**Background**

Pilots in the large class of first-person-view drone racing fly by radio from the picture of a nose camera. They need a complete racing quadcopter with motors, propellers and electronics, to which they add only batteries. They travel to events by car, crash often and repair between heats.

**Goals**

- A diagonal of 800 mm between motor axes.
- 85 N of thrust from each rotor at full throttle, from a 44.4 V supply.
- A payload of 1.5 kg on top: two six-cell packs and an action camera, held by 20 to 25 mm webbing.
- At most 3.2 kg without the payload.
- With the payload off, it fits a case 750 x 750 mm and 110 mm deep. Stowing the propellers needs no tools.
- The camera's angle can be set at the track from level to 50 degrees up.
- A damaged arm and its motor can be changed at the track with hand tools, without soldering.
- All motors stop on a radio switch and on loss of signal. A person can also cut the battery by hand from outside.

**Constraints**

- The pilot's camera is 28 mm wide with an M2 thread in each side.
- Control boards use the standard M3 pattern, 30.5 mm square.
- It flies outdoors in dry weather and lands on hard ground or short grass.
- Volume is 250 craft a year.
- It is a premium product: performance and repair come before cost.
- The maker is a small workshop that cuts sheet and machines small parts. It keeps no carbon laminate, and dedicated tools must pay back at this volume.

# The design

**What full throttle asks of the frame**

Four rotors at 85 N give 340 N. I budget 2.5 kg for the craft, but the pieces add up to an estimated 2.9 kg, and the wiring to some 0.2 kg more. With 1.5 kg of payload that is 4.6 kg, or 45 N, so thrust is about 7.5 times weight and a hover needs 13% of full thrust.

The hard cases are an arm bent by its own rotor, a blade pulled outwards by its spin, and the current from the battery.

**Four tubes between two plates**

One flat plate with arms cut from it would be simplest. My arm is a 25 mm square tube with a 1.2 mm wall: I = (25⁴ − 22.6⁴)/12 = 10,800 mm⁴ from 114 mm² of material. A flat bar 25 mm wide needs 17.3 mm of thickness for the same stiffness, and weighs 3.8 times as much. It would also make one broken arm a broken frame.

So four tubes are clamped between a 4 mm bottom plate and a 3 mm top plate. The tube's height sets a 25 mm bay for the electronics. The motor axes come out 799.7 mm apart on the diagonal.

**Tube and sheet without carbon**

Carbon laminate would be my first choice, but the shop has none. An aluminium tube of this section is about nine times as stiff as phenolic laminate, but adds some 55 g an arm, 220 g in all, and stays bent after a crash. I take phenolic for tubes and plates. It is light, insulates, and is routed, sawn and drilled without dedicated tools.

The price is softness. The outer arm bolt is 239 mm from the motor, and the bolts are 61 mm apart. At 7.5 GPa the motor rises 85 × 239² × 300/(3 × 7,500 × 10,800) = 6 mm at full thrust. Stress counts too: with the bolt holes taken out, 20.3 N m gives 32 MPa, and the edge of a hole sees over twice that, near what weaker phenolic grades bear in tension. The grade has to be chosen for this, and an arm loaded repeatedly to prove it.

**Arms that unplug**

Two M8 bolts hold each arm. At full thrust they carry 85 × 300/61 = 418 N and 333 N, little for M8, but their ends are also the craft's feet. Aluminium sleeves stop the bolts from crushing the thin tube. They are 0.1 mm shorter than the bore is high, so the walls are still gripped.

Soldered motor leads would fail the brief. A printed carrier in each arm root holds the sleeves and a three-pole plug, which meets its socket as the arm goes home. To remove an arm, take out its two bolts, move it 12 mm away from the waist to unplug it, and slide it out lengthwise.

**Propellers that fit the case**

The propeller is 387 mm across. A fixed one, turned to its best angle, still makes the craft about 850 mm square. Folding blades can lie inwards along the arms, and then the arm tips set the size: 677 x 659 mm.

At 12,000 rpm a blade's 10.4 g of nylon, centred about 92 mm from the axis, pulls with 0.0104 × 0.092 × 1,257² = 1,500 N. The metal root adds about 90 N. The blade is glass-filled nylon moulded round a 7075 aluminium root; at 1,000 blades a year of each hand, I plan a mould for each. The root swings on a 6 mm steel bush held at both ends, in hub bars milled from 7075. Shear in the hollow bush is 1,600/(2 × 20.8) = 38 MPa. The nylon's grip is the weaker place: 1,500/27.6 = 54 MPa on the root's teeth, if they share evenly. Whether it lasts through heat and repeated runs isn't shown yet. A wave washer gives friction to hold the blade at rest; whether it resists the 7 N mm of a blade on edge has to be tried.

**Motor without a gearbox**

Full throttle takes 64 A a rotor. That is 44.4 × 64 = 2.84 kW, so shaft torque can't exceed 2,840/1,257 = 2.3 N m. The motor, an outrunner with a 52 mm stator, gives 1.3 N m lasting and 3.5 N m peak. A hover needs under 0.3 N m, so full throttle is for bursts. At 330 rpm per volt it would reach 14,650 rpm unloaded, which leaves room above 12,000 without gears.

Base and cover are turned from aluminium, then milled. Vanes under the cover draw air up through the coils. Thrust passes from the cover to the shaft's head, and from its end screw into the lower of two 696 bearings, which sits against a shoulder. Four M3 screws hold the motor, through a backing plate that spreads their load inside the tube.

**Current, heat and wires**

Controllers out on the arms would cool well, but each crash would risk one. They sit in the bay, with fins reaching 7 mm below the bottom plate into the air. Each may take 100 A against the 64 A needed. A power board in a printed tray feeds them, and the flight controller stands above it on rubber grommets, on the 30.5 mm pattern.

Motor leads run inside the arms. The 180 A battery plug sits at the end of the tail in a printed holder, which also carries the USB socket and both antennas. Controllers, camera, transmitter, receiver, antennas, plugs and bearings are bought.

**Order of building**

Each bell is balanced, and each motor is built and screwed to its arm. Standoffs and tray go on the bottom plate. The heavy leads are soldered on the bench and laid in as one set. The tail holder, flight controller, radio units and camera follow, then the top plate. The arms then slide in and are bolted. Propellers go on after the electrical checks.

**Check against the brief**

- **Diagonal:** met, 799.7 mm.
- **Thrust of 85 N a rotor at 44.4 V:** to be tested. Motor and controller have the torque and current, and by the sum below the top plate bears 2.4 kN against 1.7 kN; the blades' lift, their grip on the roots, the arms and the top plate are the doubt.
- **Payload:** the slots are 33 mm long, so the webbing fits. Carrying 1.5 kg at full thrust is to be tested.
- **Mass:** estimated at 3.1 kg with its wiring, against 3.2 kg, over my own budget; to be weighed.
- **Case:** met, 677 x 659 x 93 mm with the blades folded by hand.
- **Camera:** met. It fits between its brackets and turns from 7 degrees down to 78 up, once its two side screws are slackened with a hex key.
- **Arm change:** met, two bolts and no soldering.
- **Stopping:** switch and signal loss are to be tested on each craft. Cutting the battery by hand is not met yet: the plug can be reached from outside, but the hand passes through a 182 mm gap between the rear propellers, so the switch comes first. The craft needs a loose puller half a metre long, which braces against the tail and draws the plug while the hand stays behind the propellers' circles, 337 mm from the plug. How it grips the packs' plug and holds against the tail has to be worked out, and whether it frees the plug without dragging the craft has to be tried with the propellers off.
- **Board pattern:** met, M3 holes on a 30.5 mm square.
- **Ground and weather:** it stands on its bolt ends with the fins 6 mm clear of hard ground. Short grass is to be tested, and so is the knock of landing on the bolts. Soldered joints are varnished.
- **Volume and tools:** only the blades need moulds. Whether these pay back is not costed, and has to be before they are ordered.

**Where it is weak**

The arms are soft. With about 0.42 kg at the tip, an arm swings at just under 30 Hz, which limits how sharply the flight controller can be tuned. If a tethered craft can't be tuned to fly steadily, the tube needs a thicker wall.

The top plate's waist is the second doubt. With the body held down, two rotors bend it with 170 × 0.281 = 48 N m, which over 28.5 mm between the plates' middles is 1.7 kN of compression, and roughly half that in free flight. Between supports 86 mm apart, with free ends, a 2 mm sheet would buckle near 0.7 kN. So this plate is 3 mm thick, which bears 0.7 × 1.5³ = 2.4 kN, but adds some 45 g and brings the fins 1 mm nearer the ground. A tied-down run must still settle this before full throttle is released.

All four motors at full throttle draw 256 A through a plug rated for 180 A lasting and 400 A in bursts. The flight controller adds up the current that the speed controllers report, and is set to bring it back to 180 A after a burst; how long that may last has to be tested on the plug. No blade has been spun, so the first mouldings get an overspeed run behind a guard.

The model that follows doesn't have the plug's puller yet. No craft goes to a pilot until the puller is in and the length of a burst is set.

design.py (build123d, millimetres) builds the pieces and their assembly, and ends with product, the parts list, where each made piece names the folder of its shop programs. Its other words: bodies: what moves as one, the first standing still; joins: how the copies of a body hold; joints: a tree, each at 0 in the pose drawn; holds_by: the pair that keeps a setting, or hand, or load; cables: drawn only; order: each copy with the way it comes from, and how far; show: about six seconds of the product at work; carries: the load of its use; yearly: how many are made in a year; spec: the ratings, loads, sizes and flows of such a product; drives: what moves each axis; tools: tool points with their payload; balances: it walks, flies, swims or balances. Part 1 of 2:

FILE: design.py
"""800 mm X-Class racing quadcopter: four square tube arms between two plates, four outrunners, folding propellers."""
from math import atan2, cos, degrees, radians, sin, tan

from build123d import *


# ---------------------------------------------------------------- frame
BOTTOM_T, TOP_T, CAMERA_PLATE_T, MOTOR_PLATE_T = 4, 3, 4, 2
TUBE, TUBE_WALL, ARM_LENGTH = 25, 1.2, 370
ARM_ANGLE = 40.5  # from the cross axis
ARM_X, ARM_Y = 56.5, 86  # the inner bolt; sizes along an arm count from it
BOLT_PITCH, MOTOR_REACH, ARM_HEEL = 61, 300, 10
ARM_TIP = ARM_LENGTH - ARM_HEEL
TIP_SLOT_W, TIP_SLOT_L = 8.5, 26
BOLT_LENGTH, BOLT_HOLE, M3_HOLE, M2_HOLE, M3_CORE = 45, 8.2, 3.4, 2.4, 2.5
BOTTOM_Z = BOLT_LENGTH - TOP_T - TUBE - BOTTOM_T  # it stands on its bolt ends
BAY_Z = BOTTOM_Z + BOTTOM_T
TOP_Z = BAY_Z + TUBE
DECK_Z = TOP_Z + TOP_T
CAMERA_PLATE_Z = BOTTOM_Z - CAMERA_PLATE_T
CORNERS = [(1, -1), (-1, -1), (-1, 1), (1, 1)]  # front left, front right, rear right, rear left
CLOCKWISE = [True, False, True, False]

CORNER_R = 1.6  # every sharp corner of a routed plate
LOBE = [(2, 22), (12, 14.5), (63, 14.5), (75, 7.5)]  # along the arm, half width
FLANK = [(51, 16), (64.5, 33.5), (60.5, 38), (60.5, 61)]  # waist, strap nub, shoulder
TAIL = [(25, 91), (25, 111, 5), (28.5, 116, 8), (28.5, 127, 15), (25, 137, 6.5), (16, 137, 6.5), (12, 131, 3)]
TAIL_WINDOW, TAIL_HOLES = [(10, 83), (17, 91), (17, 109), (11, 116)], [(16.5, 118), (-16.5, 118)]
TOP_NOSE = [(31, -97), (24, -113, 10), (23, -125.5, 4.5), (13.5, -125.5, 4.5), (11, -113, 10), (10.5, -98.5, 9)]
BOTTOM_NOSE = [(31, -97), (25, -113), (24, -127), (15, -127), (15, -94)]
CHIN = [(25, -117), (22, -130), (14.5, -141)]
CHIN_BACK = [(24, -82), (26, -106)]
NUT_POCKET_D, NUT_POCKET_H = 19, 2  # room for an M8 nut, its washer and its socket under each strut
CAMERA_WINDOW = (30, 26, -107)  # wide, long, middle
STRAP_SLOT, STRAP_X, STRAP_Y = (33, 3.2), 40, 47
DECK_SLOT, DECK_SLOT_Y = (48, 6), -41
FIN_WINDOW = (21, 32)  # for each controller's cooling fins

STANDOFF_D = 5
STANDOFF_THREAD = 8
NOSE_X, NOSE_Y, NOSE_PITCH = 18.5, -104.5, 33
NOSE_POSTS = [(s * NOSE_X, NOSE_Y + k * NOSE_PITCH / 2) for s in (1, -1) for k in (1, -1)]
WAIST_X, TAIL_X, TAIL_Y = 44.5, 20.5, 130
BODY_POSTS = [(s * x, y) for x, y in ((WAIST_X, 0), (TAIL_X, TAIL_Y)) for s in (1, -1)]

SLEEVE_D, SLEEVE_BORE, SLEEVE_L = 11, 8.5, 22.5  # faced to 0.1 under the bore of each batch of tube
CARRIER_W, CARRIER_T, CARRIER_BORE, CARRIER_PAD, CARRIER_RIB, CARRIER_HOLE = 22.2, 1.2, 11.2, 16, 5, 12
DUCT_W, DUCT_R = 21, 21  # the motor leads' way from the arm to their plug
MOUNT_PITCH = (20, 15)  # four M3 on a 25 mm circle
MOTOR_PLATE_D, MOTOR_PLATE_BORE, BACKING, DRIVER_HOLE = 36, 12, (32, 22), 6.5
SEAL_D, SEAL_L, SEAL_X, SEAL_RIM = 13, 12, -19, 3  # the motor leads go straight down into the arm

# ---------------------------------------------------------------- motor, size 5215; heights count from its foot
MOTOR_Z = TOP_Z + MOTOR_PLATE_T
MOTOR_D, MOTOR_H, CROWN_D, CROWN_H, CROWN_R = 62, 37, 54, 6, 6.5
FOOT_D, BASE_D, BASE_CONE, BASE_T = 54, 61, 3.5, 6
TOWER_D, TOWER_H, TOWER_BORE, SEAT_D = 19, 28.5, 13, 21
BEARING_BORE, BEARING_D, BEARING_W, RACE_D, LOWER_BEARING_Z = 6, 15, 5, 8.9, 3  # 696
UPPER_BEARING_Z = TOWER_H - BEARING_W
AIR_R, AIR_W, AIR_ARC, AIR_STEP, AIR_COUNT = 21.5, 9, 28, 60, 5  # cooling air comes in here, and leaves under the ring
STATOR_D, STATOR_H, STATOR_Z, TEETH, TOOTH_W, YOKE_D, SHOE_T, SHOE_W = 52, 15, 11.5, 18, 4, 27, 1.5, 6.8
COIL_FROM, COIL_TO, COIL_W, COIL_HEAD = 14.5, 24.2, (4.8, 7.7), (1.8, 3)
LINK_R, LINK_W, LEAD_R, LEAD_GRIP = 15.5, 2, 2.8, 3
RING_BORE, RING_Z, RING_TOP = 58, 7.5, 29
POLES, MAGNET_T, MAGNET_W, MAGNET_H, MAGNET_Z = 16, 2.6, 7.5, 15, 11.5
SKIRT_BORE, FINGER_H, POCKET_W = 54, 2, 7.7
BELL_WEB, BOSS_D, BOSS_H, COLLAR_D = 2, 19, 6, 8.5
FAN_D, VANES, VANE_T, VANE_R = 53, 6, 1.6, 3.1
PILOT_D, PILOT_H, SHAFT_THREAD, HEAD_D, HEAD_T, HEAD_SEAT_D, HEAD_SEAT_H = 5, 2.5, 7, 7.4, 1.3, 7.8, 1.5
SHAFT_Z, HEAD_Z = LOWER_BEARING_Z + 0.3, MOTOR_H - HEAD_SEAT_H  # the shaft ends short, so that its screw clamps both inner rings and the bell
RACE_SPACER_L, RACE_SPACER_BORE = UPPER_BEARING_Z - LOWER_BEARING_Z - BEARING_W, 6.1
GUIDE_D, GUIDE_H, END_WASHER_T = 12.5, 3.5, 1.2
PRELOAD_D, PRELOAD_BORE, PRELOAD_H = 14.8, 12.6, 0.7  # a wave washer, 1.4 high when free, lifts the upper outer ring until both bearings are free of play
JOURNAL_D = 5.99  # g6, so that the shaft slides through the inner rings
PUTTY = (1.2, 6, 3)  # thick, wide, high; its size and place differ from bell to bell
PRESS, RING_PRESS, BEARING_PRESS, BEARING_SLIP, SLIP, GLUE_GAP, LEAD_IN = 0.03, 0.08, 0.012, 0.02, 0.04, 0.06, 0.3

# ---------------------------------------------------------------- folding propeller, 387 mm; heights count from the bell
PIVOT_R, EYE_D = 24.5, 12.5
ROOT_T, SHIM_T, WAVE_H = 3, 0.5, 0.7  # a wave washer, 1.6 high when free, is squeezed to WAVE_H and sets the blade's friction
HUB_T, HUB_GAP, CAP_T = 3.5, WAVE_H + ROOT_T + 2 * SHIM_T, 4
HUB_SCREW_R, CLOSE_M3_HOLE, SINK_D = 6.5, 3.2, 6.72
HUB_SIDE = [(0, 10.8), (9, 5.5), (PIVOT_R, 4)]  # along, half width
CAP_SIDE = [(0, 3.3), (5, 5.2), (9, 5), (17, 3), (PIVOT_R, 3)]
POST_X, POST_D, HUB_R = 8, 6, 2.2
PIVOT_HOLE, BUSH_PRESS, CAP_SEAT = 6, 0.025, 1.2  # the bush is seated in both bars, and its screw clamps the cap on its end
FLANGE_D, FLANGE_T, FLANGE_SEAT_D, FLANGE_SEAT = 7.5, 0.8, 8, 1
BUSH_TOP = HUB_T + HUB_GAP + CAP_SEAT
SHIM_D, SHIM_BORE, WAVE_D, WAVE_BORE, WAVE_T = 12, 6.2, 12, 6.4, 0.5
TONGUE_W, TONGUE_FROM, TONGUE_L, TONGUE_T, TONGUE_R, TONGUE_DRAFT = 13.5, 6.6, 22.5, 6, 5, 4
ROOT_SIDE = [(0, 6), (5.5, 5.2, 4), (7.2, 3.6, 2), (11.5, 3.6, 1.05), (11.5, 5.6, 0.8), (13.2, 5.6, 0.8), (14.4, 2.8, 1.05), (17, 2.8, 1.05), (17, 5.4, 0.9),
             (19, 5.4, 0.9), (20.5, 2, 2)]  # neck and two pairs of teeth that the nylon closes round: along, half width, corner radius
BLADE_Z = HUB_T + WAVE_H + SHIM_T + ROOT_T / 2
BLADE = [  # from the pivot; leading edge, trailing edge, thickness, angle, height of the chord, which rises so that the blade's pull offsets its lift
    (8, 5, -5, 2, 0, 0),
    (16, 8, -13, 3.2, 7, -0.8),
    (25, 14, -21, 3.6, 8, -1),
    (55, 12.3, -17.8, 3.3, 14, 0.2),
    (169, 6, -5.5, 1.5, 7, 4.3),
]
AEROFOIL = [(0, 0), (0.1, 0.75), (0.25, 1), (0.65, 0.5), (1, 0)]  # share of the chord, share of the thickness; its mass lies forward, which keeps the blade from fluttering
EDGE_LAND = 0.7
FOLD = (-105, 105)  # until the blade meets the hub

# ---------------------------------------------------------------- camera
CAMERA_W, CAMERA_H, CAMERA_BACK, CAMERA_FRONT = 28, 26, 8, 12  # full-size FPV camera, M2 inserts in its sides
CAMERA_TILT, CAMERA_RISE, CAMERA_THREAD = 37, 9, 4
CAMERA_RANGE = (-7, 78)  # until it meets the plates
LENS_NECK, LENS_D, LENS_FROM, LENS_TO, GLASS_D, GLASS_H = 14, 18, 24, 32, 16.5, 2.5
CASE_SCREW_PITCH, CASE_SCREW_D, CASE_SCREW_H = (22, 11), 3, 0.9
CAMERA_Z = BAY_Z + CAMERA_RISE
BRACKET_D, BRACKET_BORE, BRACKET_WEB = 9, 5.3, 4

# ---------------------------------------------------------------- electrics
STACK_PITCH = 30.5  # the 30.5 mm M3 board pattern
STACK = [(sx * STACK_PITCH / 2, sy * STACK_PITCH / 2) for sx, sy in CORNERS]
SPACER_H, STACK_POST_H, GROMMET_D, GROMMET_LIP, GROMMET_HOLE = 4, 5, 6, 1.5, 4
POWER_BOARD, POWER_T, BOARD_R, BOARD_HOLE = (43, 94), 2.4, 3, 3.2
FLIGHT_BOARD, FLIGHT_T = 38, 1.6
POWER_Z = BAY_Z + SPACER_H
GROMMET_Z = POWER_Z + POWER_T + STACK_POST_H
FLIGHT_Z = GROMMET_Z + GROMMET_LIP
TRAY_WALL, TRAY_FLOOR, TRAY_H, TRAY_PLAY, TRAY_BOSS = 1.2, 0.8, 6, 0.2, 7
FEED_X, FEED_Y, SIGNAL_X, SIGNAL_Y = 17, (23.5, 31.5), 18, 41  # for each controller: plus pad, minus pad, signal socket
BATTERY_X, BATTERY_Y, HARNESS_Y = 5, (24.5, 40.5), -24  # the battery's pads: plus, minus; the harness socket
CAMERA_PORT_Y, VIDEO_PORT_Y = 4.5, -4  # sockets on the flight controller's edge

ESC_X, ESC_Y, ESC_W, ESC_IN, ESC_OUT, ESC_T, PAD_H = 38, 38, 26, 29, 17, 1.6, 0.3
SINK, SINK_H, SINK_SCREW_Y = (25, 46, 2), 4.5, 20
FINS, FIN_T, FIN_PITCH, FIN_L, FIN_H = 6, 1.2, 3.7, 30, 11
CAPACITOR_D, CAPACITOR_L, CAPACITOR_Y = 12.5, 25, -23.5
PHASE_PLUG, PHASE_NOSE, PHASE_PITCH, PHASE_PIN = (23.5, 8, 8.6), (21, 11, 6.2), 7.5, 5  # body and nose: wide, long, high
PHASE_Y, PHASE_GAP, PHASE_SOCKET_L = 21, 2.5, 14.5  # the plug's back from the controller's middle; between plug and socket
FLOAT, BARB_H, BARB_L, CATCH_W, CATCH_L, SLIT = 0.3, 0.7, 2, 14, 13, 0.6  # the plug floats, so that it finds its socket

PLUG, PLUG_LUG, PLUG_CUP, PLUG_PIN_D, PLUG_PIN_X, PLUG_MOUTH = (31, 26, 16), (36, 2.5), 5, 10, 7.5, 14  # QS10 plug with two lugs, sizes estimated
PLUG_Y, PLUG_LUG_Y = 7, -6  # its mouth, level with the end of the tail, and its lugs, from the tail standoffs
HOLDER_FROM, HOLDER_TO, HORN_RAIL, HORN_D, HORN_L = -9.5, 1, 4, 8, 10
USB, USB_SOCKET, USB_Y, USB_Z = (18, 14, 1), (9, 7.4, 3.2), 3, 18
ANTENNA_X, ANTENNA_Y, ANTENNA_D, STALK_D, STALK_L = 17, -35, 6, 3.5, 35  # each stands clear of the plates, behind a rear arm
RADIO_DIPOLE, VIDEO_DIPOLE = 62, 30  # half a wave at 2.4 and at 5.8 GHz
TAPE_T = 1.5
VTX, VTX_AT = (37, 25, 6), (0, -63)
RECEIVER, RECEIVER_AT = (11, 14, 3), (-17.5, 62)
PHASE_WIRE, FEED_WIRE, BATTERY_WIRE, SIGNAL_WIRE, COAX = 4.2, 4.2, 8.2, 1.8, 1.2  # 12, 12 and 6 AWG in silicone
FINE_WIRE, SOCKET_PITCH = 0.8, 1  # 30 AWG in JST SH plugs

ON = (Align.CENTER, Align.CENTER, Align.MIN)
UNDER = (Align.CENTER, Align.CENTER, Align.MAX)
AHEAD = (Align.CENTER, Align.MAX, Align.CENTER)


def on_arm(along, across=0.0, sx=1, sy=1):
    """A place in plan, along an arm from its inner bolt and across it toward the waist."""
    a = radians(ARM_ANGLE)
    return sx * (ARM_X + along * cos(a) + across * sin(a)), sy * (ARM_Y + along * sin(a) - across * cos(a))


def both_sides(half):
    """An outline from its +x half."""
    return half + [(-x, *rest) for x, *rest in reversed(half)]


def four_sides(quarter):
    """An outline from the quarter that runs from the +y axis toward +x."""
    half = quarter + [(x, -y) for x, y in reversed(quarter)]
    return half + [(-x, y) for x, y in reversed(half) if x]


def lobe(sy):
    """The lobe over one arm root, from the waist side round its end."""
    return [on_arm(u, w, 1, sy) for u, w in LOBE] + [on_arm(u, -w, 1, sy) for u, w in reversed(LOBE)]


def plate_outline(nose):
    rear, front = FLANK + lobe(1) + TAIL, [(x, -y) for x, y in FLANK] + lobe(-1) + nose
    return both_sides(front[::-1] + rear)


def rounded(points):
    """A polygon with round corners; a third number is that corner's own radius."""
    with BuildSketch() as outline:
        with BuildLine():
            Polyline([point[:2] for point in points], close=True)
        make_face()
        for x, y, *radius in points:
            fillet(outline.vertices().sort_by_distance((x, y))[0], *radius or [CORNER_R])
    return outline.sketch


BOLTS = [on_arm(u, 0, sx, sy) for sx, sy in CORNERS for u in (0, BOLT_PITCH)]
STRUT_BOLTS = [on_arm(BOLT_PITCH, 0, sx, -1) for sx in (1, -1)]
MOUNT = [(sx * MOUNT_PITCH[0] / 2, sy * MOUNT_PITCH[1] / 2) for sx, sy in CORNERS]
ESC_PLACES = [(sx * ESC_X, sy * ESC_Y) for sx, sy in CORNERS]
ESC_SCREWS = [(x, y + k * SINK_SCREW_Y) for x, y in ESC_PLACES for k in (1, -1)]
LEADS = [(SEAL_X - LEAD_R * cos(radians(turn)), LEAD_R * sin(radians(turn))) for turn in (120, 0, -120)]
PIVOTS = [(PIVOT_R, 0), (-PIVOT_R, 0)]
HUB_SCREWS = [(0, HUB_SCREW_R), (0, -HUB_SCREW_R)]


# ================================================================ frame
def make_top_plate():
    with BuildPart() as plate:
        with BuildSketch():
            add(rounded(plate_outline(TOP_NOSE)))
            add(rounded(both_sides(TAIL_WINDOW)), mode=Mode.SUBTRACT)
            with GridLocations(2 * STRAP_X, 2 * STRAP_Y, 2, 2):
                SlotOverall(*STRAP_SLOT, rotation=90, mode=Mode.SUBTRACT)
            with Locations((0, DECK_SLOT_Y)):
                SlotOverall(*DECK_SLOT, rotation=90, mode=Mode.SUBTRACT)
        extrude(amount=TOP_T)
        with Locations(BOLTS):
            Hole(BOLT_HOLE / 2)
        with Locations(NOSE_POSTS + BODY_POSTS + TAIL_HOLES):
            Hole(M3_HOLE / 2)
    return plate.part


def make_bottom_plate():
    with BuildPart() as plate:
        with BuildSketch():
            add(rounded(plate_outline(BOTTOM_NOSE)))
            add(rounded(both_sides(TAIL_WINDOW)), mode=Mode.SUBTRACT)
            with Locations(ESC_PLACES):
                RectangleRounded(*FIN_WINDOW, CORNER_R, mode=Mode.SUBTRACT)
        extrude(amount=BOTTOM_T)
        with Locations(BOLTS):
            Hole(BOLT_HOLE / 2)
        with Locations(NOSE_POSTS + BODY_POSTS + STACK + ESC_SCREWS):
            Hole(M3_HOLE / 2)
    return plate.part


def make_camera_plate():
    """The chin under the camera, with a strut to the outer bolt of each front arm."""
    (neck, half), (end, tip) = LOBE[-2:]
    pad = [(BOLT_PITCH - 24, -half + 2), (BOLT_PITCH - 8, half), (neck, half), (end, tip), (end, -tip), (neck + 2, -half - 1)]
    wide, long, middle = CAMERA_WINDOW
    with BuildPart() as plate:
        with BuildSketch():
            add(rounded(both_sides(CHIN_BACK + [on_arm(u, w, 1, -1) for u, w in pad] + CHIN)))
            with Locations((0, middle)):
                RectangleRounded(wide, long, CORNER_R, mode=Mode.SUBTRACT)
        extrude(amount=CAMERA_PLATE_T)
        with Locations(STRUT_BOLTS):
            Hole(BOLT_HOLE / 2)
            Cylinder(NUT_POCKET_D / 2, NUT_POCKET_H, align=ON, mode=Mode.SUBTRACT)
        with Locations(NOSE_POSTS):
            Hole(M3_HOLE / 2)
    return plate.part


def make_arm():
    with BuildPart() as arm:
        with BuildSketch(Plane.YZ.offset(-ARM_HEEL)):
            Rectangle(TUBE, TUBE)
            Rectangle(TUBE - 2 * TUBE_WALL, TUBE - 2 * TUBE_WALL, mode=Mode.SUBTRACT)
        extrude(amount=ARM_LENGTH)
        with Locations((0, 0), (BOLT_PITCH, 0)):
            Hole(BOLT_HOLE / 2)
        with BuildSketch():
            with Locations((ARM_TIP, 0)):
                SlotOverall(2 * TIP_SLOT_L, TIP_SLOT_W)
            with Locations((MOTOR_REACH + SEAL_X, 0)):
                Circle(SEAL_D / 2)
            with Locations((MOTOR_REACH, 0)), Locations(MOUNT):
                Circle(M3_HOLE / 2)
        extrude(amount=TUBE, mode=Mode.SUBTRACT)
        with BuildSketch():  # the motor screws and their driver pass the lower wall
            with Locations((MOTOR_REACH, 0)), Locations(MOUNT):
                Circle(DRIVER_HOLE / 2)
        extrude(amount=-TUBE, mode=Mode.SUBTRACT)
    return arm.part


def make_motor_plate():
    with BuildPart() as plate:
        with BuildSketch():
            Circle(MOTOR_PLATE_D / 2)
            with Locations((SEAL_X / 2, 0)):
                SlotCenterToCenter(-SEAL_X, SEAL_D + 2 * SEAL_RIM)
        extrude(amount=MOTOR_PLATE_T)
        fillet([e for e in plate.edges().filter_by(Axis.Z) if SEAL_X + 1 < e.center().X < 0], SEAL_RIM)
        with Locations((SEAL_X, 0)):
            Hole(SEAL_D / 2)
        Hole(MOTOR_PLATE_BORE / 2)
        with Locations(MOUNT):
            Hole(M3_HOLE / 2)
    return plate.part


def make_backing_plate():
    """Spreads the load of the motor screws inside the tube."""
    long, wide = BACKING
    with BuildPart() as plate:
        with BuildSketch():
            with Locations((long / 2, 0)):
                RectangleRounded(long / 2 - SEAL_X + SEAL_D / 2 + SEAL_RIM, wide, 2 * CORNER_R, align=(Align.MAX, Align.CENTER))
        extrude(amount=MOTOR_PLATE_T)
        with Locations((SEAL_X, 0)):
            Hole(SEAL_D / 2)
        with Locations(MOUNT):
            Hole(M3_HOLE / 2)
    return plate.part


def make_crush_sleeve():
    with BuildPart() as sleeve:
        Cylinder(SLEEVE_D / 2, SLEEVE_L, align=ON)
        chamfer(sleeve.edges().filter_by(GeomType.CIRCLE), LEAD_IN)
        Hole(SLEEVE_BORE / 2)
    return sleeve.part


POCKET = (PHASE_PLUG[0] + 2 * FLOAT, PHASE_PLUG[1] + TRAY_PLAY + BARB_L, PHASE_PLUG[2] + 2 * FLOAT)
DUCT_END = (Pos(ARM_X, ARM_Y) * Rot(0, 0, ARM_ANGLE)).inverse() * Pos(ESC_X, ESC_Y + PHASE_Y)


def plug_pocket():
    """The mouth of the duct, along -y: a ledge behind the motor plug, and a barb over and under it."""
    wide, long, high = POCKET
    with BuildPart() as pocket:
        with Locations((0, CARRIER_T)):
            Box(wide + 2 * CARRIER_T, long + CARRIER_T, high + 2 * CARRIER_T, align=AHEAD)
            Box(DUCT_W, CARRIER_T, high, align=AHEAD, mode=Mode.SUBTRACT)
        Box(wide, long, high, align=AHEAD, mode=Mode.SUBTRACT)
        with BuildSketch(Plane.YZ):
            with BuildLine():
                Polyline((-long, high / 2), (BARB_L - long, high / 2 - BARB_H), (BARB_L - long, high / 2), close=True)
            make_face()
            mirror(about=Plane.XZ)
        extrude(amount=CATCH_W / 2, both=True)
    return pocket.part


def make_sleeve_carrier():
    """Goes into the arm root up to its flange and holds both sleeves under their holes; the motor leads pass on each side of them,
    and through a duct to their plug. Turned over, it serves the arms of the other hand."""
    end, high = BOLT_PITCH + CARRIER_PAD / 2, POCKET[2]
    elbow = (ESC_X - ARM_X) / cos(radians(ARM_ANGLE))
    with BuildPart() as carrier:
        with BuildSketch(Plane.XZ) as side:
            with Locations((end, 0)):
                Rectangle(end + ARM_HEEL, CARRIER_W, align=(Align.MAX, Align.CENTER))
            chamfer(side.vertices().group_by(Axis.X)[-1], CARRIER_T / 2)
        extrude(amount=CARRIER_W / 2, both=True)
        chamfer(carrier.edges().filter_by(Axis.Z).group_by(Axis.X)[-1], CARRIER_RIB)
        with BuildSketch(Plane.YZ.offset(-ARM_HEEL)):  # a channel on each side of the web
            with GridLocations(CARRIER_W + CARRIER_T, 0, 2, 1):
                Rectangle(CARRIER_W, CARRIER_W - 2 * CARRIER_T)
        extrude(amount=end + ARM_HEEL, mode=Mode.SUBTRACT)
        with Locations((BOLT_PITCH / 2, 0)):
            with GridLocations(0, CARRIER_W + CARRIER_RIB, 1, 2):
                Box(BOLT_PITCH - CARRIER_PAD, CARRIER_W, TUBE, mode=Mode.SUBTRACT)
            with GridLocations(CARRIER_HOLE + 3, 0, 3, 1):
                Cylinder(CARRIER_HOLE / 2, TUBE, rotation=(90, 0, 0), mode=Mode.SUBTRACT)
        with Locations((0, 0), (BOLT_PITCH, 0)):
            Hole(CARRIER_BORE / 2)
        with BuildSketch(Plane.YZ.offset(-ARM_HEEL)):  # flange
            Rectangle(TUBE, TUBE - 2 * FLOAT)
        extrude(amount=-CARRIER_T)
        with BuildLine(mode=Mode.PRIVATE):
            way = FilletPolyline((-ARM_HEEL, 0), (elbow, 0), DUCT_END.position, radius=DUCT_R)
        for wall, mode in ((CARRIER_T, Mode.ADD), (0, Mode.SUBTRACT)):
            with BuildSketch(Plane.YZ.offset(-ARM_HEEL)):
                Rectangle(DUCT_W + 2 * wall, high + 2 * wall)
            sweep(path=way, mode=mode)
        with Locations(DUCT_END):
            add(plug_pocket())
            with Locations((0, CATCH_L - POCKET[1])), GridLocations(CATCH_W + SLIT, 0, 2, 1):  # slits that let the barbs give way
                Box(SLIT, CATCH_L, TUBE, align=AHEAD, mode=Mode.SUBTRACT)
    return carrier.part


def make_standoff():
    with BuildPart() as post:
        Cylinder(STANDOFF_D / 2, TUBE, align=ON)
        chamfer(post.edges().filter_by(GeomType.CIRCLE), LEAD_IN)
        Hole(M3_CORE / 2)
        with Locations((0, 0, 0), (0, 0, TUBE - STANDOFF_THREAD)):
            Cylinder(3 / 2, STANDOFF_THREAD, align=ON, mode=Mode.SUBTRACT)
    return post.part


def make_camera_bracket():
    """Two sleeves for the nose standoffs, and a web that the camera is clamped to."""
    with BuildPart() as bracket:
        with BuildSketch():
            with GridLocations(0, NOSE_PITCH, 1, 2):
                Circle(BRACKET_D / 2)
            with Locations(((BRACKET_WEB - BRACKET_D) / 2, 0)):
                Rectangle(BRACKET_WEB, NOSE_PITCH)
        extrude(amount=TUBE)
        with GridLocations(0, NOSE_PITCH, 1, 2):
            Hole(BRACKET_BORE / 2)
        with Locations(Location((0, 0, CAMERA_RISE), (0, 90, 0))):
            Hole(M2_HOLE / 2)
    return bracket.part


# ================================================================ motor
BASE_OUTSIDE = [(FOOT_D / 2, 0), (BASE_D / 2, BASE_CONE), (BASE_D / 2, BASE_T), (SEAT_D / 2, BASE_T), (SEAT_D / 2, STATOR_Z),
                ((TOWER_D - GLUE_GAP) / 2, STATOR_Z), ((TOWER_D - GLUE_GAP) / 2, TOWER_H - LEAD_IN), ((TOWER_D - GLUE_GAP) / 2 - LEAD_IN, TOWER_H)]
# The lower bearing is pressed against its shoulder and takes the thrust; the upper one slides to its place. A retaining compound that holds to 175 C then sets round both.
HOUSING_R, SLIDE_R, SPRING_Z = (BEARING_D - BEARING_PRESS) / 2, (BEARING_D + BEARING_SLIP) / 2, UPPER_BEARING_Z - PRELOAD_H
BASE_INSIDE = [(SLIDE_R + LEAD_IN, TOWER_H), (SLIDE_R, TOWER_H - LEAD_IN), (SLIDE_R, SPRING_Z), (TOWER_BORE / 2, SPRING_Z),
               (TOWER_BORE / 2, LOWER_BEARING_Z + BEARING_W), (HOUSING_R, LOWER_BEARING_Z + BEARING_W), (HOUSING_R, LEAD_IN), (HOUSING_R + LEAD_IN, 0)]


def half_section(points):
    with BuildSketch(Plane.XZ) as section:
        with BuildLine():
            Polyline(points, close=True)
        make_face()
    return section.sketch


AIR_TURNS = [(k - AIR_COUNT // 2) * AIR_STEP for k in range(AIR_COUNT)]


def make_motor_base():
    with BuildPart() as base:
        revolve(half_section(BASE_OUTSIDE + BASE_INSIDE), Axis.Z)
        with BuildSketch():
            for turn in AIR_TURNS:
                with BuildLine(mode=Mode.PRIVATE):
                    middle = CenterArc((0, 0), AIR_R, turn - AIR_ARC / 2, AIR_ARC)
                SlotArc(middle, AIR_W)
            with Locations((SEAL_X, 0)):
                Circle(SEAL_D / 2)
            with Locations(MOUNT):
                Circle(3 / 2)
        extrude(amount=BASE_T, mode=Mode.SUBTRACT)
    return base.part


def make_lead_seal():
    """Grips the three leads, keeps them off every cut edge, and lines up base, plates and tube; its top is level with the base's."""
    with BuildPart() as seal:
        with Locations((SEAL_X, 0, BASE_T)):
            Cylinder(SEAL_D / 2, SEAL_L, align=UNDER)
        chamfer(seal.edges().filter_by(GeomType.CIRCLE), 2 * LEAD_IN)
        with Locations(LEADS):
            Hole(PHASE_WIRE / 2)
    return seal.part


def make_stator_core():
    with BuildPart() as core:
        with BuildSketch(Plane.XY.offset(STATOR_Z)):
            with PolarLocations(STATOR_D / 2, TEETH):
                Rectangle(2 * SHOE_T, SHOE_W)
            with PolarLocations(STATOR_D / 4, TEETH):
                Rectangle(STATOR_D / 2, TOOTH_W)
            Circle(STATOR_D / 2, mode=Mode.INTERSECT)
            Circle(YOKE_D / 2)
            Circle(TOWER_D / 2, mode=Mode.SUBTRACT)
        extrude(amount=STATOR_H)
    return core.part


def make_stator_winding():
    """A coil on each tooth, the ring of links under them, and the sleeved end of each lead; in the seal these clock the stator."""
    with BuildPart() as coil:
        for r, wide, head in zip((COIL_FROM, COIL_TO), COIL_W, COIL_HEAD):
            with BuildSketch(Plane.YZ.offset(r)):
                RectangleRounded(wide, STATOR_H + 2 * head, 0.45 * wide)
        loft()
        Box(STATOR_D, TOOTH_W, STATOR_H, mode=Mode.SUBTRACT)
    links_z = STATOR_Z - COIL_HEAD[1] - 1
    with BuildPart() as winding:
        with Locations((0, 0, STATOR_Z + STATOR_H / 2)), PolarLocations(0, TEETH):
            add(coil.part)
        with BuildSketch(Plane.XY.offset(links_z)):
            Circle(LINK_R + LINK_W / 2)
            Circle(LINK_R - LINK_W / 2, mode=Mode.SUBTRACT)
        extrude(amount=COIL_HEAD[1])
        with BuildSketch(Plane.XY.offset(BASE_T - LEAD_GRIP)):
            with Locations(LEADS):
                Circle(PHASE_WIRE / 2)
        extrude(amount=STATOR_Z - 0.5 - BASE_T + LEAD_GRIP)
    return winding.part


def make_bearing_outer():
    return make_ring(BEARING_D, RACE_D + 0.1, BEARING_W)


def make_bearing_inner():
    return make_ring(RACE_D, BEARING_BORE, BEARING_W)


FINGER_Z, BOSS_Z, SPIGOT_R = MAGNET_Z + MAGNET_H - FINGER_H, MOTOR_H - BOSS_H, (RING_BORE + RING_PRESS) / 2
COVER_SEAT = [(BEARING_BORE / 2, HEAD_Z - LEAD_IN), (BEARING_BORE / 2 + LEAD_IN, HEAD_Z), (HEAD_SEAT_D / 2, HEAD_Z), (HEAD_SEAT_D / 2, MOTOR_H)]
COVER_CROWN = [(CROWN_D / 2, MOTOR_H), (MOTOR_D / 2, MOTOR_H - CROWN_H)]
COVER_SPIGOT = [(MOTOR_D / 2, RING_TOP), (SPIGOT_R, RING_TOP), (SPIGOT_R, FINGER_Z + LEAD_IN), (SPIGOT_R - LEAD_IN, FINGER_Z)]
COVER_INSIDE = [(SKIRT_BORE / 2, FINGER_Z), (SKIRT_BORE / 2, BOSS_Z), (COLLAR_D / 2, BOSS_Z), (COLLAR_D / 2, TOWER_H), (BEARING_BORE / 2, TOWER_H)]


def fan_pockets():
    """The rooms between the vanes."""
    with BuildSketch() as pockets:
        Circle(FAN_D / 2)
        Circle(BOSS_D / 2, mode=Mode.SUBTRACT)
        with PolarLocations(FAN_D / 2, VANES):
            Rectangle(FAN_D, VANE_T, mode=Mode.SUBTRACT)
        fillet(pockets.vertices(), VANE_R)
    return pockets.sketch


def make_rotor_cover():
    """The bell's top: a spigot for the ring, fingers that space the magnets, and vanes that draw air up through the coils and drive it down past the magnets."""
    with BuildPart() as cover:
        with BuildSketch(Plane.XZ):
            with BuildLine():
                shoulder = RadiusArc(*COVER_CROWN, CROWN_R)
                Polyline(shoulder @ 1, *COVER_SPIGOT, *COVER_INSIDE, *COVER_SEAT, shoulder @ 0)
            make_face()
        revolve(axis=Axis.Z)
        with BuildSketch(Plane.XY.offset(BOSS_Z)):
            add(fan_pockets())
        extrude(amount=BOSS_H - BELL_WEB, mode=Mode.SUBTRACT)
        with Locations((0, 0, FINGER_Z)), PolarLocations(RING_BORE / 2, POLES):
            Box(POCKET_W, POCKET_W, FINGER_H, align=ON, mode=Mode.SUBTRACT)
        with Locations(HUB_SCREWS):
            Hole(3 / 2)
    return cover.part


def make_rotor_ring():
    with BuildPart() as ring:
        with Locations((0, 0, RING_Z)):
            Cylinder(MOTOR_D / 2, RING_TOP - RING_Z, align=ON)
        Hole(RING_BORE / 2)
        chamfer(ring.edges().group_by(Axis.Z)[-1].sort_by(SortBy.RADIUS)[0], LEAD_IN)
    return ring.part


def on_ring(thick, wide, high, z):
    """A curved block on the ring's bore."""
    with BuildPart() as block:
        with BuildSketch(Plane.XY.offset(z)):
            Circle(RING_BORE / 2)
            Circle(RING_BORE / 2 - thick, mode=Mode.SUBTRACT)
            Rectangle(RING_BORE, wide, align=(Align.MIN, Align.CENTER), mode=Mode.INTERSECT)
        extrude(amount=high)
    return block.part


def make_magnet():
    return on_ring(MAGNET_T, MAGNET_W, MAGNET_H, MAGNET_Z)


def make_balance_putty():
    return on_ring(*PUTTY, MAGNET_Z - PUTTY[2] - 0.5)


SHAFT_OUTSIDE = [(JOURNAL_D / 2 - LEAD_IN, SHAFT_Z), (JOURNAL_D / 2, SHAFT_Z + LEAD_IN), (JOURNAL_D / 2, TOWER_H),
                 ((BEARING_BORE + PRESS) / 2, TOWER_H + LEAD_IN), ((BEARING_BORE + PRESS) / 2, HEAD_Z), (HEAD_D / 2, HEAD_Z), (HEAD_D / 2, HEAD_Z + HEAD_T),
                 ((PILOT_D - SLIP) / 2, HEAD_Z + HEAD_T), ((PILOT_D - SLIP) / 2, MOTOR_H + PILOT_H - LEAD_IN), ((PILOT_D - SLIP) / 2 - LEAD_IN, MOTOR_H + PILOT_H)]
SHAFT_DRILL = SHAFT_THREAD + 2


def make_motor_shaft():
    """Its head takes the thrust from the bell, and its pilot centres the hub."""
    z = SHAFT_Z
    point = M3_CORE / 2 / tan(radians(59))
    hole = [(0, z + SHAFT_DRILL + point), (M3_CORE / 2, z + SHAFT_DRILL), (M3_CORE / 2, z + SHAFT_THREAD), (3 / 2, z + SHAFT_THREAD), (3 / 2, z)]
    with BuildPart() as shaft:
        revolve(half_section(SHAFT_OUTSIDE + [(0, MOTOR_H + PILOT_H)] + hole), Axis.Z)
    return shaft.part


def make_bearing_spacer():
    """Stands between the inner rings; its collar keeps it on the axis while the shaft goes in."""
    with BuildPart() as spacer:
        Cylinder(COLLAR_D / 2, RACE_SPACER_L, align=ON)
        with Locations((0, 0, RACE_SPACER_L / 2)):
            Cylinder(GUIDE_D / 2, GUIDE_H)
        Hole(RACE_SPACER_BORE / 2)
        with Locations((0, 0, RACE_SPACER_L)):
            CounterSinkHole(RACE_SPACER_BORE / 2, RACE_SPACER_BORE / 2 + LEAD_IN, counter_sink_angle=90)
    return spacer.part


def make_shaft_washer():
    return make_ring(COLLAR_D, CLOSE_M3_HOLE, END_WASHER_T)


# ================================================================ propeller
def hub_outline(side):
    """A bar with an eye at each end."""
    with BuildSketch() as bar:
        with BuildLine():
            Polyline(four_sides(side), close=True)
        make_face()
        with Locations(PIVOTS):
            Circle(EYE_D / 2)
        fillet([v for v in bar.vertices() if abs(v.X) < PIVOT_R], HUB_R)
    return bar.sketch


def make_hub_base():
    with BuildPart() as hub:
        extrude(hub_outline(HUB_SIDE), HUB_T, dir=(0, 0, 1))
        with Locations((0, 0, HUB_T)), GridLocations(2 * POST_X, 0, 2, 1):
            Cylinder(POST_D / 2, HUB_GAP, align=ON)
        with Locations(HUB_SCREWS):
            Hole(CLOSE_M3_HOLE / 2)
        with Locations(Rot(180, 0, 0)):
            CounterSinkHole(PILOT_D / 2, PILOT_D / 2 + LEAD_IN, counter_sink_angle=90)
            with Locations(PIVOTS):
                CounterBoreHole(PIVOT_HOLE / 2, FLANGE_SEAT_D / 2, FLANGE_SEAT)
    return hub.part


def make_hub_cap():
    with BuildPart() as cap:
        extrude(hub_outline(CAP_SIDE), CAP_T, dir=(0, 0, 1))
        with Locations(PIVOTS):
            Cylinder(PIVOT_HOLE / 2, CAP_SEAT, align=ON, mode=Mode.SUBTRACT)
            with Locations((0, 0, CAP_T)):
                CounterSinkHole(CLOSE_M3_HOLE / 2, SINK_D / 2, counter_sink_angle=90)
    return cap.part


JOURNAL_R, BUSH_SEAT_R = (PIVOT_HOLE - SLIP) / 2, (PIVOT_HOLE + BUSH_PRESS) / 2
BUSH_OUTSIDE = [(JOURNAL_R - LEAD_IN, BUSH_TOP), (JOURNAL_R, BUSH_TOP - LEAD_IN), (JOURNAL_R, HUB_T), (BUSH_SEAT_R, HUB_T - LEAD_IN), (BUSH_SEAT_R, FLANGE_SEAT),
                (FLANGE_D / 2, FLANGE_SEAT), (FLANGE_D / 2, FLANGE_SEAT - FLANGE_T)]


def make_pivot_bush():
    """The pin that a blade hangs on: pressed up through the hub base, and tapped for the cap's screw."""
    with BuildPart() as bush:
        revolve(half_section(BUSH_OUTSIDE + [(3 / 2, FLANGE_SEAT - FLANGE_T), (3 / 2, BUSH_TOP)]), Axis.Z)
    return bush.part


def root_outline():
    with BuildSketch() as root:
        add(rounded(ROOT_SIDE + [(x, -y, *radius) for x, y, *radius in reversed(ROOT_SIDE)]))
        Circle(EYE_D / 2)
    return root.sketch


def make_blade_root():
    """The metal eye that takes the blade's pull, 1,600 N at full speed; the blade is moulded over its shank."""
    with BuildPart() as root:
        extrude(root_outline(), ROOT_T / 2, both=True)
        Hole(PIVOT_HOLE / 2)
    return root.part


def chord_z(row, y):
    return row[5] + y * tan(radians(row[4]))


def blade_form():
    """A flat tongue, and a twisted aerofoil with a flat underside."""
    with BuildPart() as blade:
        for row in BLADE:
            x, lead, trail, thick = row[:4]
            with BuildSketch(Plane.YZ.offset(x)):
                with BuildLine():
                    ys = [lead + share * (trail - lead) for share, _ in AEROFOIL]
                    back = [(y, chord_z(row, y) + EDGE_LAND / 2 + rise * (thick - EDGE_LAND)) for y, (_, rise) in zip(ys, AEROFOIL)]
                    Spline(back)
                    Polyline(back[-1], (trail, chord_z(row, trail) - EDGE_LAND / 2), (lead, chord_z(row, lead) - EDGE_LAND / 2), back[0])
                make_face()
        loft(ruled=True)
        with BuildPart() as tongue:
            with Locations((TONGUE_FROM, 0)):
                Box(TONGUE_L - TONGUE_FROM, TONGUE_W, TONGUE_T / 2, align=(Align.MIN, Align.CENTER, Align.MIN))
            fillet(tongue.edges().filter_by(Axis.Z).group_by(Axis.X)[-1], TONGUE_R)
            draft(tongue.faces().filter_by(Axis.Z, reverse=True), Plane.XY, TONGUE_DRAFT)
            mirror(about=Plane.XY)
    return blade.part


def make_blade_ccw():
    with BuildPart() as blade:
        add(blade_form())
        extrude(root_outline(), ROOT_T / 2, both=True, mode=Mode.SUBTRACT)
    return blade.part


def make_blade_cw():
    return mirror(make_blade_ccw(), Plane.XZ)


# ================================================================ camera; it looks along -y
def make_camera_body():
    with BuildPart() as camera:
        with Locations((0, CAMERA_BACK, 0)):
            Box(CAMERA_W, CAMERA_BACK + CAMERA_FRONT, CAMERA_H, align=AHEAD)
        chamfer(camera.edges().filter_by(Axis.X).group_by(Axis.Y)[0], 5)
        chamfer(camera.edges().filter_by(Axis.X).group_by(Axis.Y)[-1], 2)
        with BuildSketch(Plane.XZ.offset(CAMERA_FRONT)):
            Circle(LENS_NECK / 2)
        extrude(amount=LENS_FROM - CAMERA_FRONT)
        with BuildSketch(Plane.XZ.offset(CAMERA_FRONT + 2)):  # focus lock ring
            Circle(LENS_D / 2)
        extrude(amount=3)
        with BuildSketch(Plane.XZ.offset(LENS_FROM)):
            Circle(LENS_D / 2)
        extrude(amount=LENS_TO - LENS_FROM)
        with Locations(*[Location((s * CAMERA_W / 2, 0, 0), (0, s * 90, 0)) for s in (1, -1)]):
            Hole(2 / 2, CAMERA_THREAD + 1)
    return camera.part


def make_case_screw():
    """The head of a screw that closes the camera's case."""
    with BuildPart() as head:
        Cylinder(CASE_SCREW_D / 2, CASE_SCREW_H, align=ON)
        fillet(head.edges().sort_by(Axis.Z)[-1], CASE_SCREW_H / 2)
        with Locations((0, 0, CASE_SCREW_H)), PolarLocations(0, 2, angular_range=180):
            Box(1.7, 0.4, CASE_SCREW_H / 2, align=UNDER, mode=Mode.SUBTRACT)
    return head.part


def make_camera_glass():
    with BuildPart() as glass:
        with BuildSketch():
            with BuildLine():
                dome = TangentArc((0, -LENS_TO - GLASS_H), (GLASS_D / 2, -LENS_TO), tangent=(1, 0))
                Polyline(dome @ 1, (0, -LENS_TO), dome @ 0)
            make_face()
        revolve(axis=Axis.Y)
    return glass.part


# ================================================================ electrics
def make_board(wide, long, thick, hole):
    with BuildPart() as board:
        with BuildSketch():
            RectangleRounded(wide, long, BOARD_R)
        extrude(amount=thick)
        with Locations(STACK):
            Hole(hole / 2)
    return board.part


def make_power_board():
    return make_board(*POWER_BOARD, POWER_T, BOARD_HOLE)


def make_flight_controller():
    return make_board(FLIGHT_BOARD, FLIGHT_BOARD, FLIGHT_T, GROMMET_HOLE)


def make_power_tray():
    wide, long = (size + 2 * TRAY_PLAY for size in POWER_BOARD)
    with BuildPart() as tray:
        with BuildSketch():
            RectangleRounded(wide + 2 * TRAY_WALL, long + 2 * TRAY_WALL, BOARD_R + TRAY_WALL)
        extrude(amount=TRAY_H)
        with BuildSketch(Plane.XY.offset(TRAY_FLOOR)):
            RectangleRounded(wide, long, BOARD_R)
        extrude(amount=TRAY_H, mode=Mode.SUBTRACT)
        with Locations(STACK):
            Cylinder(TRAY_BOSS / 2, SPACER_H, align=ON)
            Hole(M3_HOLE / 2)
    return tray.part


def keyed(wide, high, y):
    """The section of a plug at y, with two corners cut so that it goes in one way only."""
    with BuildSketch(Plane.XZ.offset(-y)) as section:
        Rectangle(wide, high)
        chamfer(section.vertices().group_by(Axis.X)[0], high / 6)
    return section.sketch


def make_esc_board():
    """Its motor socket opens along +y. The transistors lie under it on the heat sink; the supply pads and the capacitor are on top. z = 0 is the sink's seat."""
    top, mouth = SINK_H + ESC_T, PHASE_Y - PHASE_PLUG[1] - PHASE_GAP
    deep = PHASE_NOSE[1] - PHASE_GAP + 0.5
    with BuildPart() as esc:
        with Locations((0, (ESC_OUT - ESC_IN) / 2, SINK_H)):
            Box(ESC_W, ESC_IN + ESC_OUT, ESC_T, align=ON)
        with Locations((0, 0, SINK[2])):
            Box(FIN_WINDOW[0], FIN_L, SINK_H - SINK[2], align=ON)
        with Locations([(0, y - ESC_Y, top) for y in FEED_Y]):
            Box(12, 5, PAD_H, align=ON)
        with Locations((0, CAPACITOR_Y, top + CAPACITOR_D / 2 - PAD_H)):
            Cylinder(CAPACITOR_D / 2, CAPACITOR_L, rotation=(0, 90, 0))
        with Locations((0, mouth - PHASE_SOCKET_L / 2, top)):
            Box(PHASE_PLUG[0], PHASE_SOCKET_L, (TUBE + PHASE_PLUG[2]) / 2 - top, align=ON)
        extrude(Pos(0, 0, TUBE / 2) * keyed(PHASE_NOSE[0] + TRAY_PLAY, PHASE_NOSE[2] + TRAY_PLAY, mouth), deep, mode=Mode.SUBTRACT)
        with Locations((0, mouth - deep / 2 - 0.5, TUBE / 2)), GridLocations(PHASE_PITCH, 0, 3, 1):
            Cylinder(PHASE_PIN / 2, deep, rotation=(90, 0, 0))
    return esc.part


def make_esc_sink():
    """The controller's base. Its fins hang through the bottom plate into the airstream, 2.6 K a watt in flight."""
    with BuildPart() as sink:
        Box(*SINK, align=ON)
        with GridLocations(FIN_PITCH, 0, FINS, 1):
            Box(FIN_T, FIN_L, FIN_H, align=UNDER)
        with GridLocations(0, 2 * SINK_SCREW_Y, 1, 2):
            Cylinder(3, SINK_H, align=ON)
            Hole(3 / 2)
    return sink.part


def make_motor_plug():
    """It mates along -y; the leads are soldered to its back, at y = 0."""
    wide, long, high = PHASE_NOSE
    with BuildPart() as plug:
        Box(*PHASE_PLUG, align=AHEAD)
        extrude(keyed(wide, high, -PHASE_PLUG[1]), long)
        chamfer(plug.edges().group_by(Axis.Y)[0], LEAD_IN)
        with Locations((0, -PHASE_PLUG[1] - long / 2)), GridLocations(PHASE_PITCH, 0, 3, 1):
            Cylinder(PHASE_PIN / 2, long, rotation=(90, 0, 0), mode=Mode.SUBTRACT)
    return plug.part


HORNS = [Plane((s * ANTENNA_X, ANTENNA_Y, HORN_D / 2), z_dir=(s * cos(radians(ARM_ANGLE)), sin(radians(ARM_ANGLE)), 0)) for s in (1, -1)]

def make_tail_holder():
    """A bridge that slides down the tail standoffs over the battery plug's lugs, with a slot for the USB socket and a horn for each antenna.
    The origin lies between the standoffs."""
    play = 2 * TRAY_PLAY
    with BuildPart() as holder:
        with BuildSketch():
            with Locations((0, HOLDER_FROM)):
                Rectangle(2 * TAIL_X, HOLDER_TO - HOLDER_FROM, align=(Align.CENTER, Align.MIN))
            with GridLocations(2 * TAIL_X, 0, 2, 1):
                Circle(BRACKET_D / 2)
        extrude(amount=TUBE)
        with BuildSketch():
            with Locations((0, ANTENNA_Y + HORN_RAIL / 2)), GridLocations(2 * TAIL_X, 0, 2, 1):
                Rectangle(HORN_RAIL, -ANTENNA_Y - HORN_RAIL / 2, align=(Align.CENTER, Align.MIN))
        extrude(amount=HORN_D)
        with BuildSketch(*HORNS):
            Rectangle(HORN_D, HORN_D)
        extrude(amount=HORN_L)
        with BuildSketch(*HORNS):
            Circle((STALK_D + TRAY_PLAY) / 2)
        extrude(amount=HORN_L, mode=Mode.SUBTRACT)
        Box(PLUG[0] + play, PLUG[1], PLUG[2] + TRAY_PLAY, align=ON, mode=Mode.SUBTRACT)
        with Locations((0, PLUG_LUG_Y)):
            Box(PLUG_LUG[0] + play, PLUG_LUG[1] + play, PLUG[2] + TRAY_PLAY, align=ON, mode=Mode.SUBTRACT)
        with Locations((0, 0, USB_Z)):
            Box(USB[0] + play, PLUG[1], USB[2] + USB_SOCKET[2] + play, align=ON, mode=Mode.SUBTRACT)
        with GridLocations(2 * TAIL_X, 0, 2, 1):
            Hole(BRACKET_BORE / 2)
    return holder.part


def make_battery_plug():
    """Anti-spark plug with a keyed shroud; it mates along +y, and its mouth is y = 0."""
    wide, long, high = PLUG
    with BuildPart() as plug:
        Box(*PLUG, align=AHEAD)
        with Locations((0, PLUG_LUG_Y - PLUG_Y)):
            Box(*PLUG_LUG, high)
        extrude(keyed(wide - 2, high - 2, 0), PLUG_MOUTH, mode=Mode.SUBTRACT)
        with GridLocations(2 * PLUG_PIN_X, 0, 2, 1):
            with Locations((0, -long / 2)):
                Cylinder(PLUG_PIN_D / 2, long - 2, rotation=(90, 0, 0))
            with Locations((0, -long)):
                Cylinder(BATTERY_WIRE / 2, 2 * PLUG_CUP, rotation=(90, 0, 0))
    return plug.part


def make_usb_adapter():
    """A small board with a USB-C socket and the boot button, which face +y at y = 0, and the socket for its lead."""
    wide, long, high = USB_SOCKET
    at_rear = (Align.CENTER, Align.MAX, Align.MIN)
    with BuildPart() as adapter:
        Box(*USB, align=at_rear)
        with BuildSketch(Plane.XZ):
            with Locations((0, USB[2] + high / 2 - 0.1)):
                SlotOverall(wide, high)
                SlotOverall(wide - 0.6, high - 0.6, mode=Mode.SUBTRACT)
        extrude(amount=long)
        with Locations((0, -long, USB[2])):
            Box(wide, USB[1] - long, high - 0.2, align=at_rear)
        with Locations(((wide + USB[0]) / 4, 0, USB[2])):
            Box(3, 3, 2, align=at_rear)
    return adapter.part


def make_module(size):
    """A small board under a screening can."""
    wide, long, high = size
    with BuildPart() as module:
        Box(wide, long, 1, align=ON)
        Box(wide - 2, long - 2, high, align=ON)
    return module.part


def make_tape(size):
    with BuildPart() as tape:
        Box(size[0] - 1, size[1] - 1, TAPE_T, align=ON)
    return tape.part


def make_antenna(dipole):
    """A dipole in its sleeve, on a stalk of stiff coaxial cable."""
    with BuildPart() as antenna:
        with Locations((0, 0, STALK_L)):
            Cylinder(ANTENNA_D / 2, dipole + 2, align=ON)
        fillet(antenna.edges().filter_by(GeomType.CIRCLE), 1)
        Cylinder(STALK_D / 2, STALK_L, align=ON)
    return antenna.part


def make_video_antenna():
    return make_antenna(VIDEO_DIPOLE)


def make_radio_antenna():
    return make_antenna(RADIO_DIPOLE)


def make_grommet():
    with BuildPart() as grommet:
        Cylinder(GROMMET_HOLE / 2, FLIGHT_T + 2 * GROMMET_LIP, align=ON)
        with Locations((0, 0, 0), (0, 0, GROMMET_LIP + FLIGHT_T)):
            Cylinder(GROMMET_D / 2, GROMMET_LIP, align=ON)
        Hole(3 / 2)
    return grommet.part


# ================================================================ standard parts
M2_WASHER_T, M8_WASHER_T = 0.3, 1.6  # ISO 7089
SOCKET_HEADS = {2: (3.8, 1.5), 3: (5.5, 2.5), 8: (13, 6)}  # ISO 4762: head, key


def make_ring(outside, bore, high):
    with BuildPart() as ring:
        Cylinder(outside / 2, high, align=ON)
        Hole(bore / 2)
    return ring.part


def hexagon(flats, z):
    with BuildSketch(Plane.XY.offset(z)) as key:
        RegularPolygon(flats / 2, 6, major_radius=False)
    return key.sketch


def make_cap_screw(d, length):
    head, key = SOCKET_HEADS[d]
    with BuildPart() as screw:
        Cylinder(head / 2, d, align=ON)
        Cylinder(d / 2, length, align=UNDER)
        ends = screw.edges().filter_by(GeomType.CIRCLE).sort_by(Axis.Z)
        chamfer([ends[0], ends[-1]], d / 12)
        extrude(hexagon(key, d), -0.55 * d, mode=Mode.SUBTRACT)
    return screw.part


def make_button_screw(length):
    with BuildPart() as screw:
        with BuildSketch(Plane.XZ):
            with BuildLine():
                dome = RadiusArc((1.3, 1.65), (2.85, 0.25), 3)
                Polyline(dome @ 1, (2.85, 0), (1.5, 0), (1.5, -length), (0, -length), (0, 1.65), dome @ 0)
            make_face()
        revolve(axis=Axis.Z)
        extrude(hexagon(2, 1.65), -1.1, mode=Mode.SUBTRACT)
    return screw.part


def make_sunk_screw(length):
    with BuildPart() as screw:
        revolve(half_section([(0, 0), (SINK_D / 2, 0), (1.5, 1.5 - SINK_D / 2), (1.5, -length), (0, -length)]), Axis.Z)
        extrude(hexagon(2, 0), -1.3, mode=Mode.SUBTRACT)
    return screw.part


def make_nut(d, flats, high, collar=0.0):
    with BuildPart() as nut:
        extrude(hexagon(flats, 0), high - collar)
        if collar:
            Cylinder(0.47 * flats, high, align=ON)
        Hole(d / 2)
    return nut.part


# ================================================================ places
FLIP = Rot(180, 0, 0)
ARMS = [Pos(sx * ARM_X, sy * ARM_Y) * Rot(0, 0, degrees(atan2(sy * sin(radians(ARM_ANGLE)), sx * cos(radians(ARM_ANGLE))))) for sx, sy in CORNERS]
MOTORS = [arm * Pos(MOTOR_REACH, 0, MOTOR_Z) for arm in ARMS]
ROTORS = [Pos(*on_arm(MOTOR_REACH, 0, sx, sy), MOTOR_Z) * Rot(0, 0, -45 * sx * sy) for sx, sy in CORNERS]  # each hub square to its diagonal
HUBS = [rotor * Pos(0, 0, MOTOR_H) for rotor in ROTORS]
HINGES = [hub * Rot(0, 0, turn) * Pos(PIVOT_R, 0, 0) for hub in HUBS for turn in (0, 180)]
CARRIERS = [arm * Pos(0, 0, BAY_Z + TUBE / 2) * Rot(90 - 90 * sx * sy, 0, 0) for arm, (sx, sy) in zip(ARMS, CORNERS)]
ESCS = [Pos(sx * ESC_X, sy * ESC_Y, BAY_Z) * Rot(0, 0, 90 - 90 * sy) for sx, sy in CORNERS]
CAMERA = Pos(0, NOSE_Y, CAMERA_Z) * Rot(-CAMERA_TILT, 0, 0)
CAMERA_SIDES = [CAMERA * Pos(s * (CAMERA_W / 2 + BRACKET_WEB), 0, 0) * Rot(0, s * 90, 0) for s in (1, -1)]
CASE_SCREWS = [CAMERA * Pos(sx * CASE_SCREW_PITCH[0] / 2, -CAMERA_FRONT, sz * CASE_SCREW_PITCH[1] / 2) * Rot(90, 0, 0) for sx, sz in CORNERS]
HOLDER = Pos(0, TAIL_Y, BAY_Z)
ANTENNAS = [HOLDER * horn.location for horn in HORNS]
LOCKED_SEATS = [Pos(*at, BOTTOM_Z) * FLIP for at in BOLTS if at not in STRUT_BOLTS]
STRUT_SEATS = [Pos(*at, CAMERA_PLATE_Z + NUT_POCKET_H) * FLIP for at in STRUT_BOLTS]

# ================================================================ wiring
UP, DOWN, AFT, FORWARD = [0, 0, 1], [0, 0, -1], [0, 1, 0], [0, -1, 0]
RED_WIRE, BLACK_WIRE, YELLOW_WIRE, WHITE_WIRE = "#b01818 rubber", "black rubber", "yellow rubber", "white rubber"
POWER_TOP, MID_Z = POWER_Z + POWER_T, BAY_Z + TUBE / 2
WIRE_Z = POWER_TOP + FEED_WIRE / 2
SOCKET_Z = FLIGHT_Z + FLIGHT_T + 1.5
FLIGHT_EDGE = FLIGHT_BOARD / 2
VTX_TOP, RECEIVER_TOP = BAY_Z + TAPE_T + VTX[2], BAY_Z + TAPE_T + RECEIVER[2]
PASS_W = 8.2  # where the leads pass the sleeves
PHASES = [  # bend under the motor; across and height at the sleeves; bend in the duct, and height after it
    (17.3, PASS_W, 0, 13.5, 0),
    (13, -PASS_W, 2.3, 14, 2.3),
    (17.3, -PASS_W, -2.3, 29, 0),
]


def cable(d, finish, *way):
    return {"d": d, "finish": finish, "through": [["frame", list(at), list(heading)] for at, heading in way]}


def phase_lead(sx, sy, k):
    """From the winding down through the seal, back inside the tube, past the sleeves and round the duct to the motor plug."""
    (u_seal, w_seal), (r, w_pass, z_pass, duct_r, z_duct) = LEADS[k], PHASES[k]
    a, u, under, pin_x = radians(ARM_ANGLE), MOTOR_REACH + u_seal, MOTOR_Z + BASE_T - SEAL_L, ESC_X + (1 - k) * PHASE_PITCH
    back, inward = (-sx * cos(a), -sy * sin(a), 0), (0, -sy, 0)
    elbow, reach = (pin_x - ARM_X - w_pass * sin(a)) / cos(a), duct_r * tan(radians(90 - ARM_ANGLE) / 2)

    def at(along, across, z):
        return *on_arm(along, across, sx, sy), z

    return cable(PHASE_WIRE, BLACK_WIRE,
                 (at(u, w_seal, MOTOR_Z + BASE_T - LEAD_GRIP), DOWN), (at(u, w_seal, under), DOWN), (at(u - r, w_seal, under - r), back),
                 (at(BOLT_PITCH + 30, w_pass, MID_Z + z_pass), back), (at(elbow + reach, w_pass, MID_Z + z_pass), back),
                 ((sx * pin_x, sy * (on_arm(elbow, w_pass)[1] - reach), MID_Z + z_duct), inward), ((sx * pin_x, sy * (ESC_Y + PHASE_Y), MID_Z), inward))


def signal_lead(sx, sy):
    """From between a controller's supply pads, in an arch to its socket on the power board."""
    start, end = Vector(sx * ESC_X, sy * sum(FEED_Y) / 2, BAY_Z + SINK_H + ESC_T), Vector(sx * SIGNAL_X, sy * SIGNAL_Y, POWER_TOP + 1)
    span, foot = Vector(end.X - start.X, end.Y - start.Y), MID_Z + 2
    bend = span.normalized() * 6.5
    return cable(SIGNAL_WIRE, WHITE_WIRE, (start, UP), ((start.X, start.Y, foot), UP), ((start.X + bend.X, start.Y + bend.Y, foot + bend.length), span),
                 ((end.X - bend.X, end.Y - bend.Y, foot + bend.length), span), ((end.X, end.Y, foot), DOWN), (end, DOWN))


def antenna_lead(side, *way):
    """A coaxial lead that ends in the stalk of the antenna on that side."""
    antenna = ANTENNAS[side < 0]
    return cable(COAX, "grey rubber", *way, ((side * (ANTENNA_X - 2), antenna.position.Y - 6, antenna.position.Z), AFT), (antenna.position, antenna.z_axis.direction))


def loom(colours, *way):
    """Supply, return and signal wires side by side; where the way is upright they keep the side that they had."""
    sides = []
    for _, heading in way:
        side = Vector(UP).cross(Vector(heading))
        sides.append(side.normalized() if side.length else sides[-1])
    return [cable(FINE_WIRE, colour, *[(Vector(at) + side * SOCKET_PITCH * (k - (len(colours) - 1) / 2), heading) for (at, heading), side in zip(way, sides)])
            for k, colour in enumerate(colours)]


def camera_loom():
    back = CAMERA * Pos(-6, CAMERA_BACK, 8)
    heading = (0, cos(radians(CAMERA_TILT)), -sin(radians(CAMERA_TILT)))
    wires = loom([YELLOW_WIRE, BLACK_WIRE, RED_WIRE], (tuple(back.position), heading), ((-6, NOSE_Y + 26, CAMERA_Z + 2), AFT), ((-10, -50, TOP_Z - 2), (-0.4, 1, 0)),
                 ((-FLIGHT_EDGE - 9, -14, TOP_Z - 3), (-0.2, 1, 0)), ((-FLIGHT_EDGE - 8, CAMERA_PORT_Y - 4, SOCKET_Z + 2), (0.4, 1, -0.4)),
                 ((-FLIGHT_EDGE, CAMERA_PORT_Y, SOCKET_Z), (1, 0, 0)))
    for wire in wires:
        wire["through"][0][0] = "camera"
    return wires
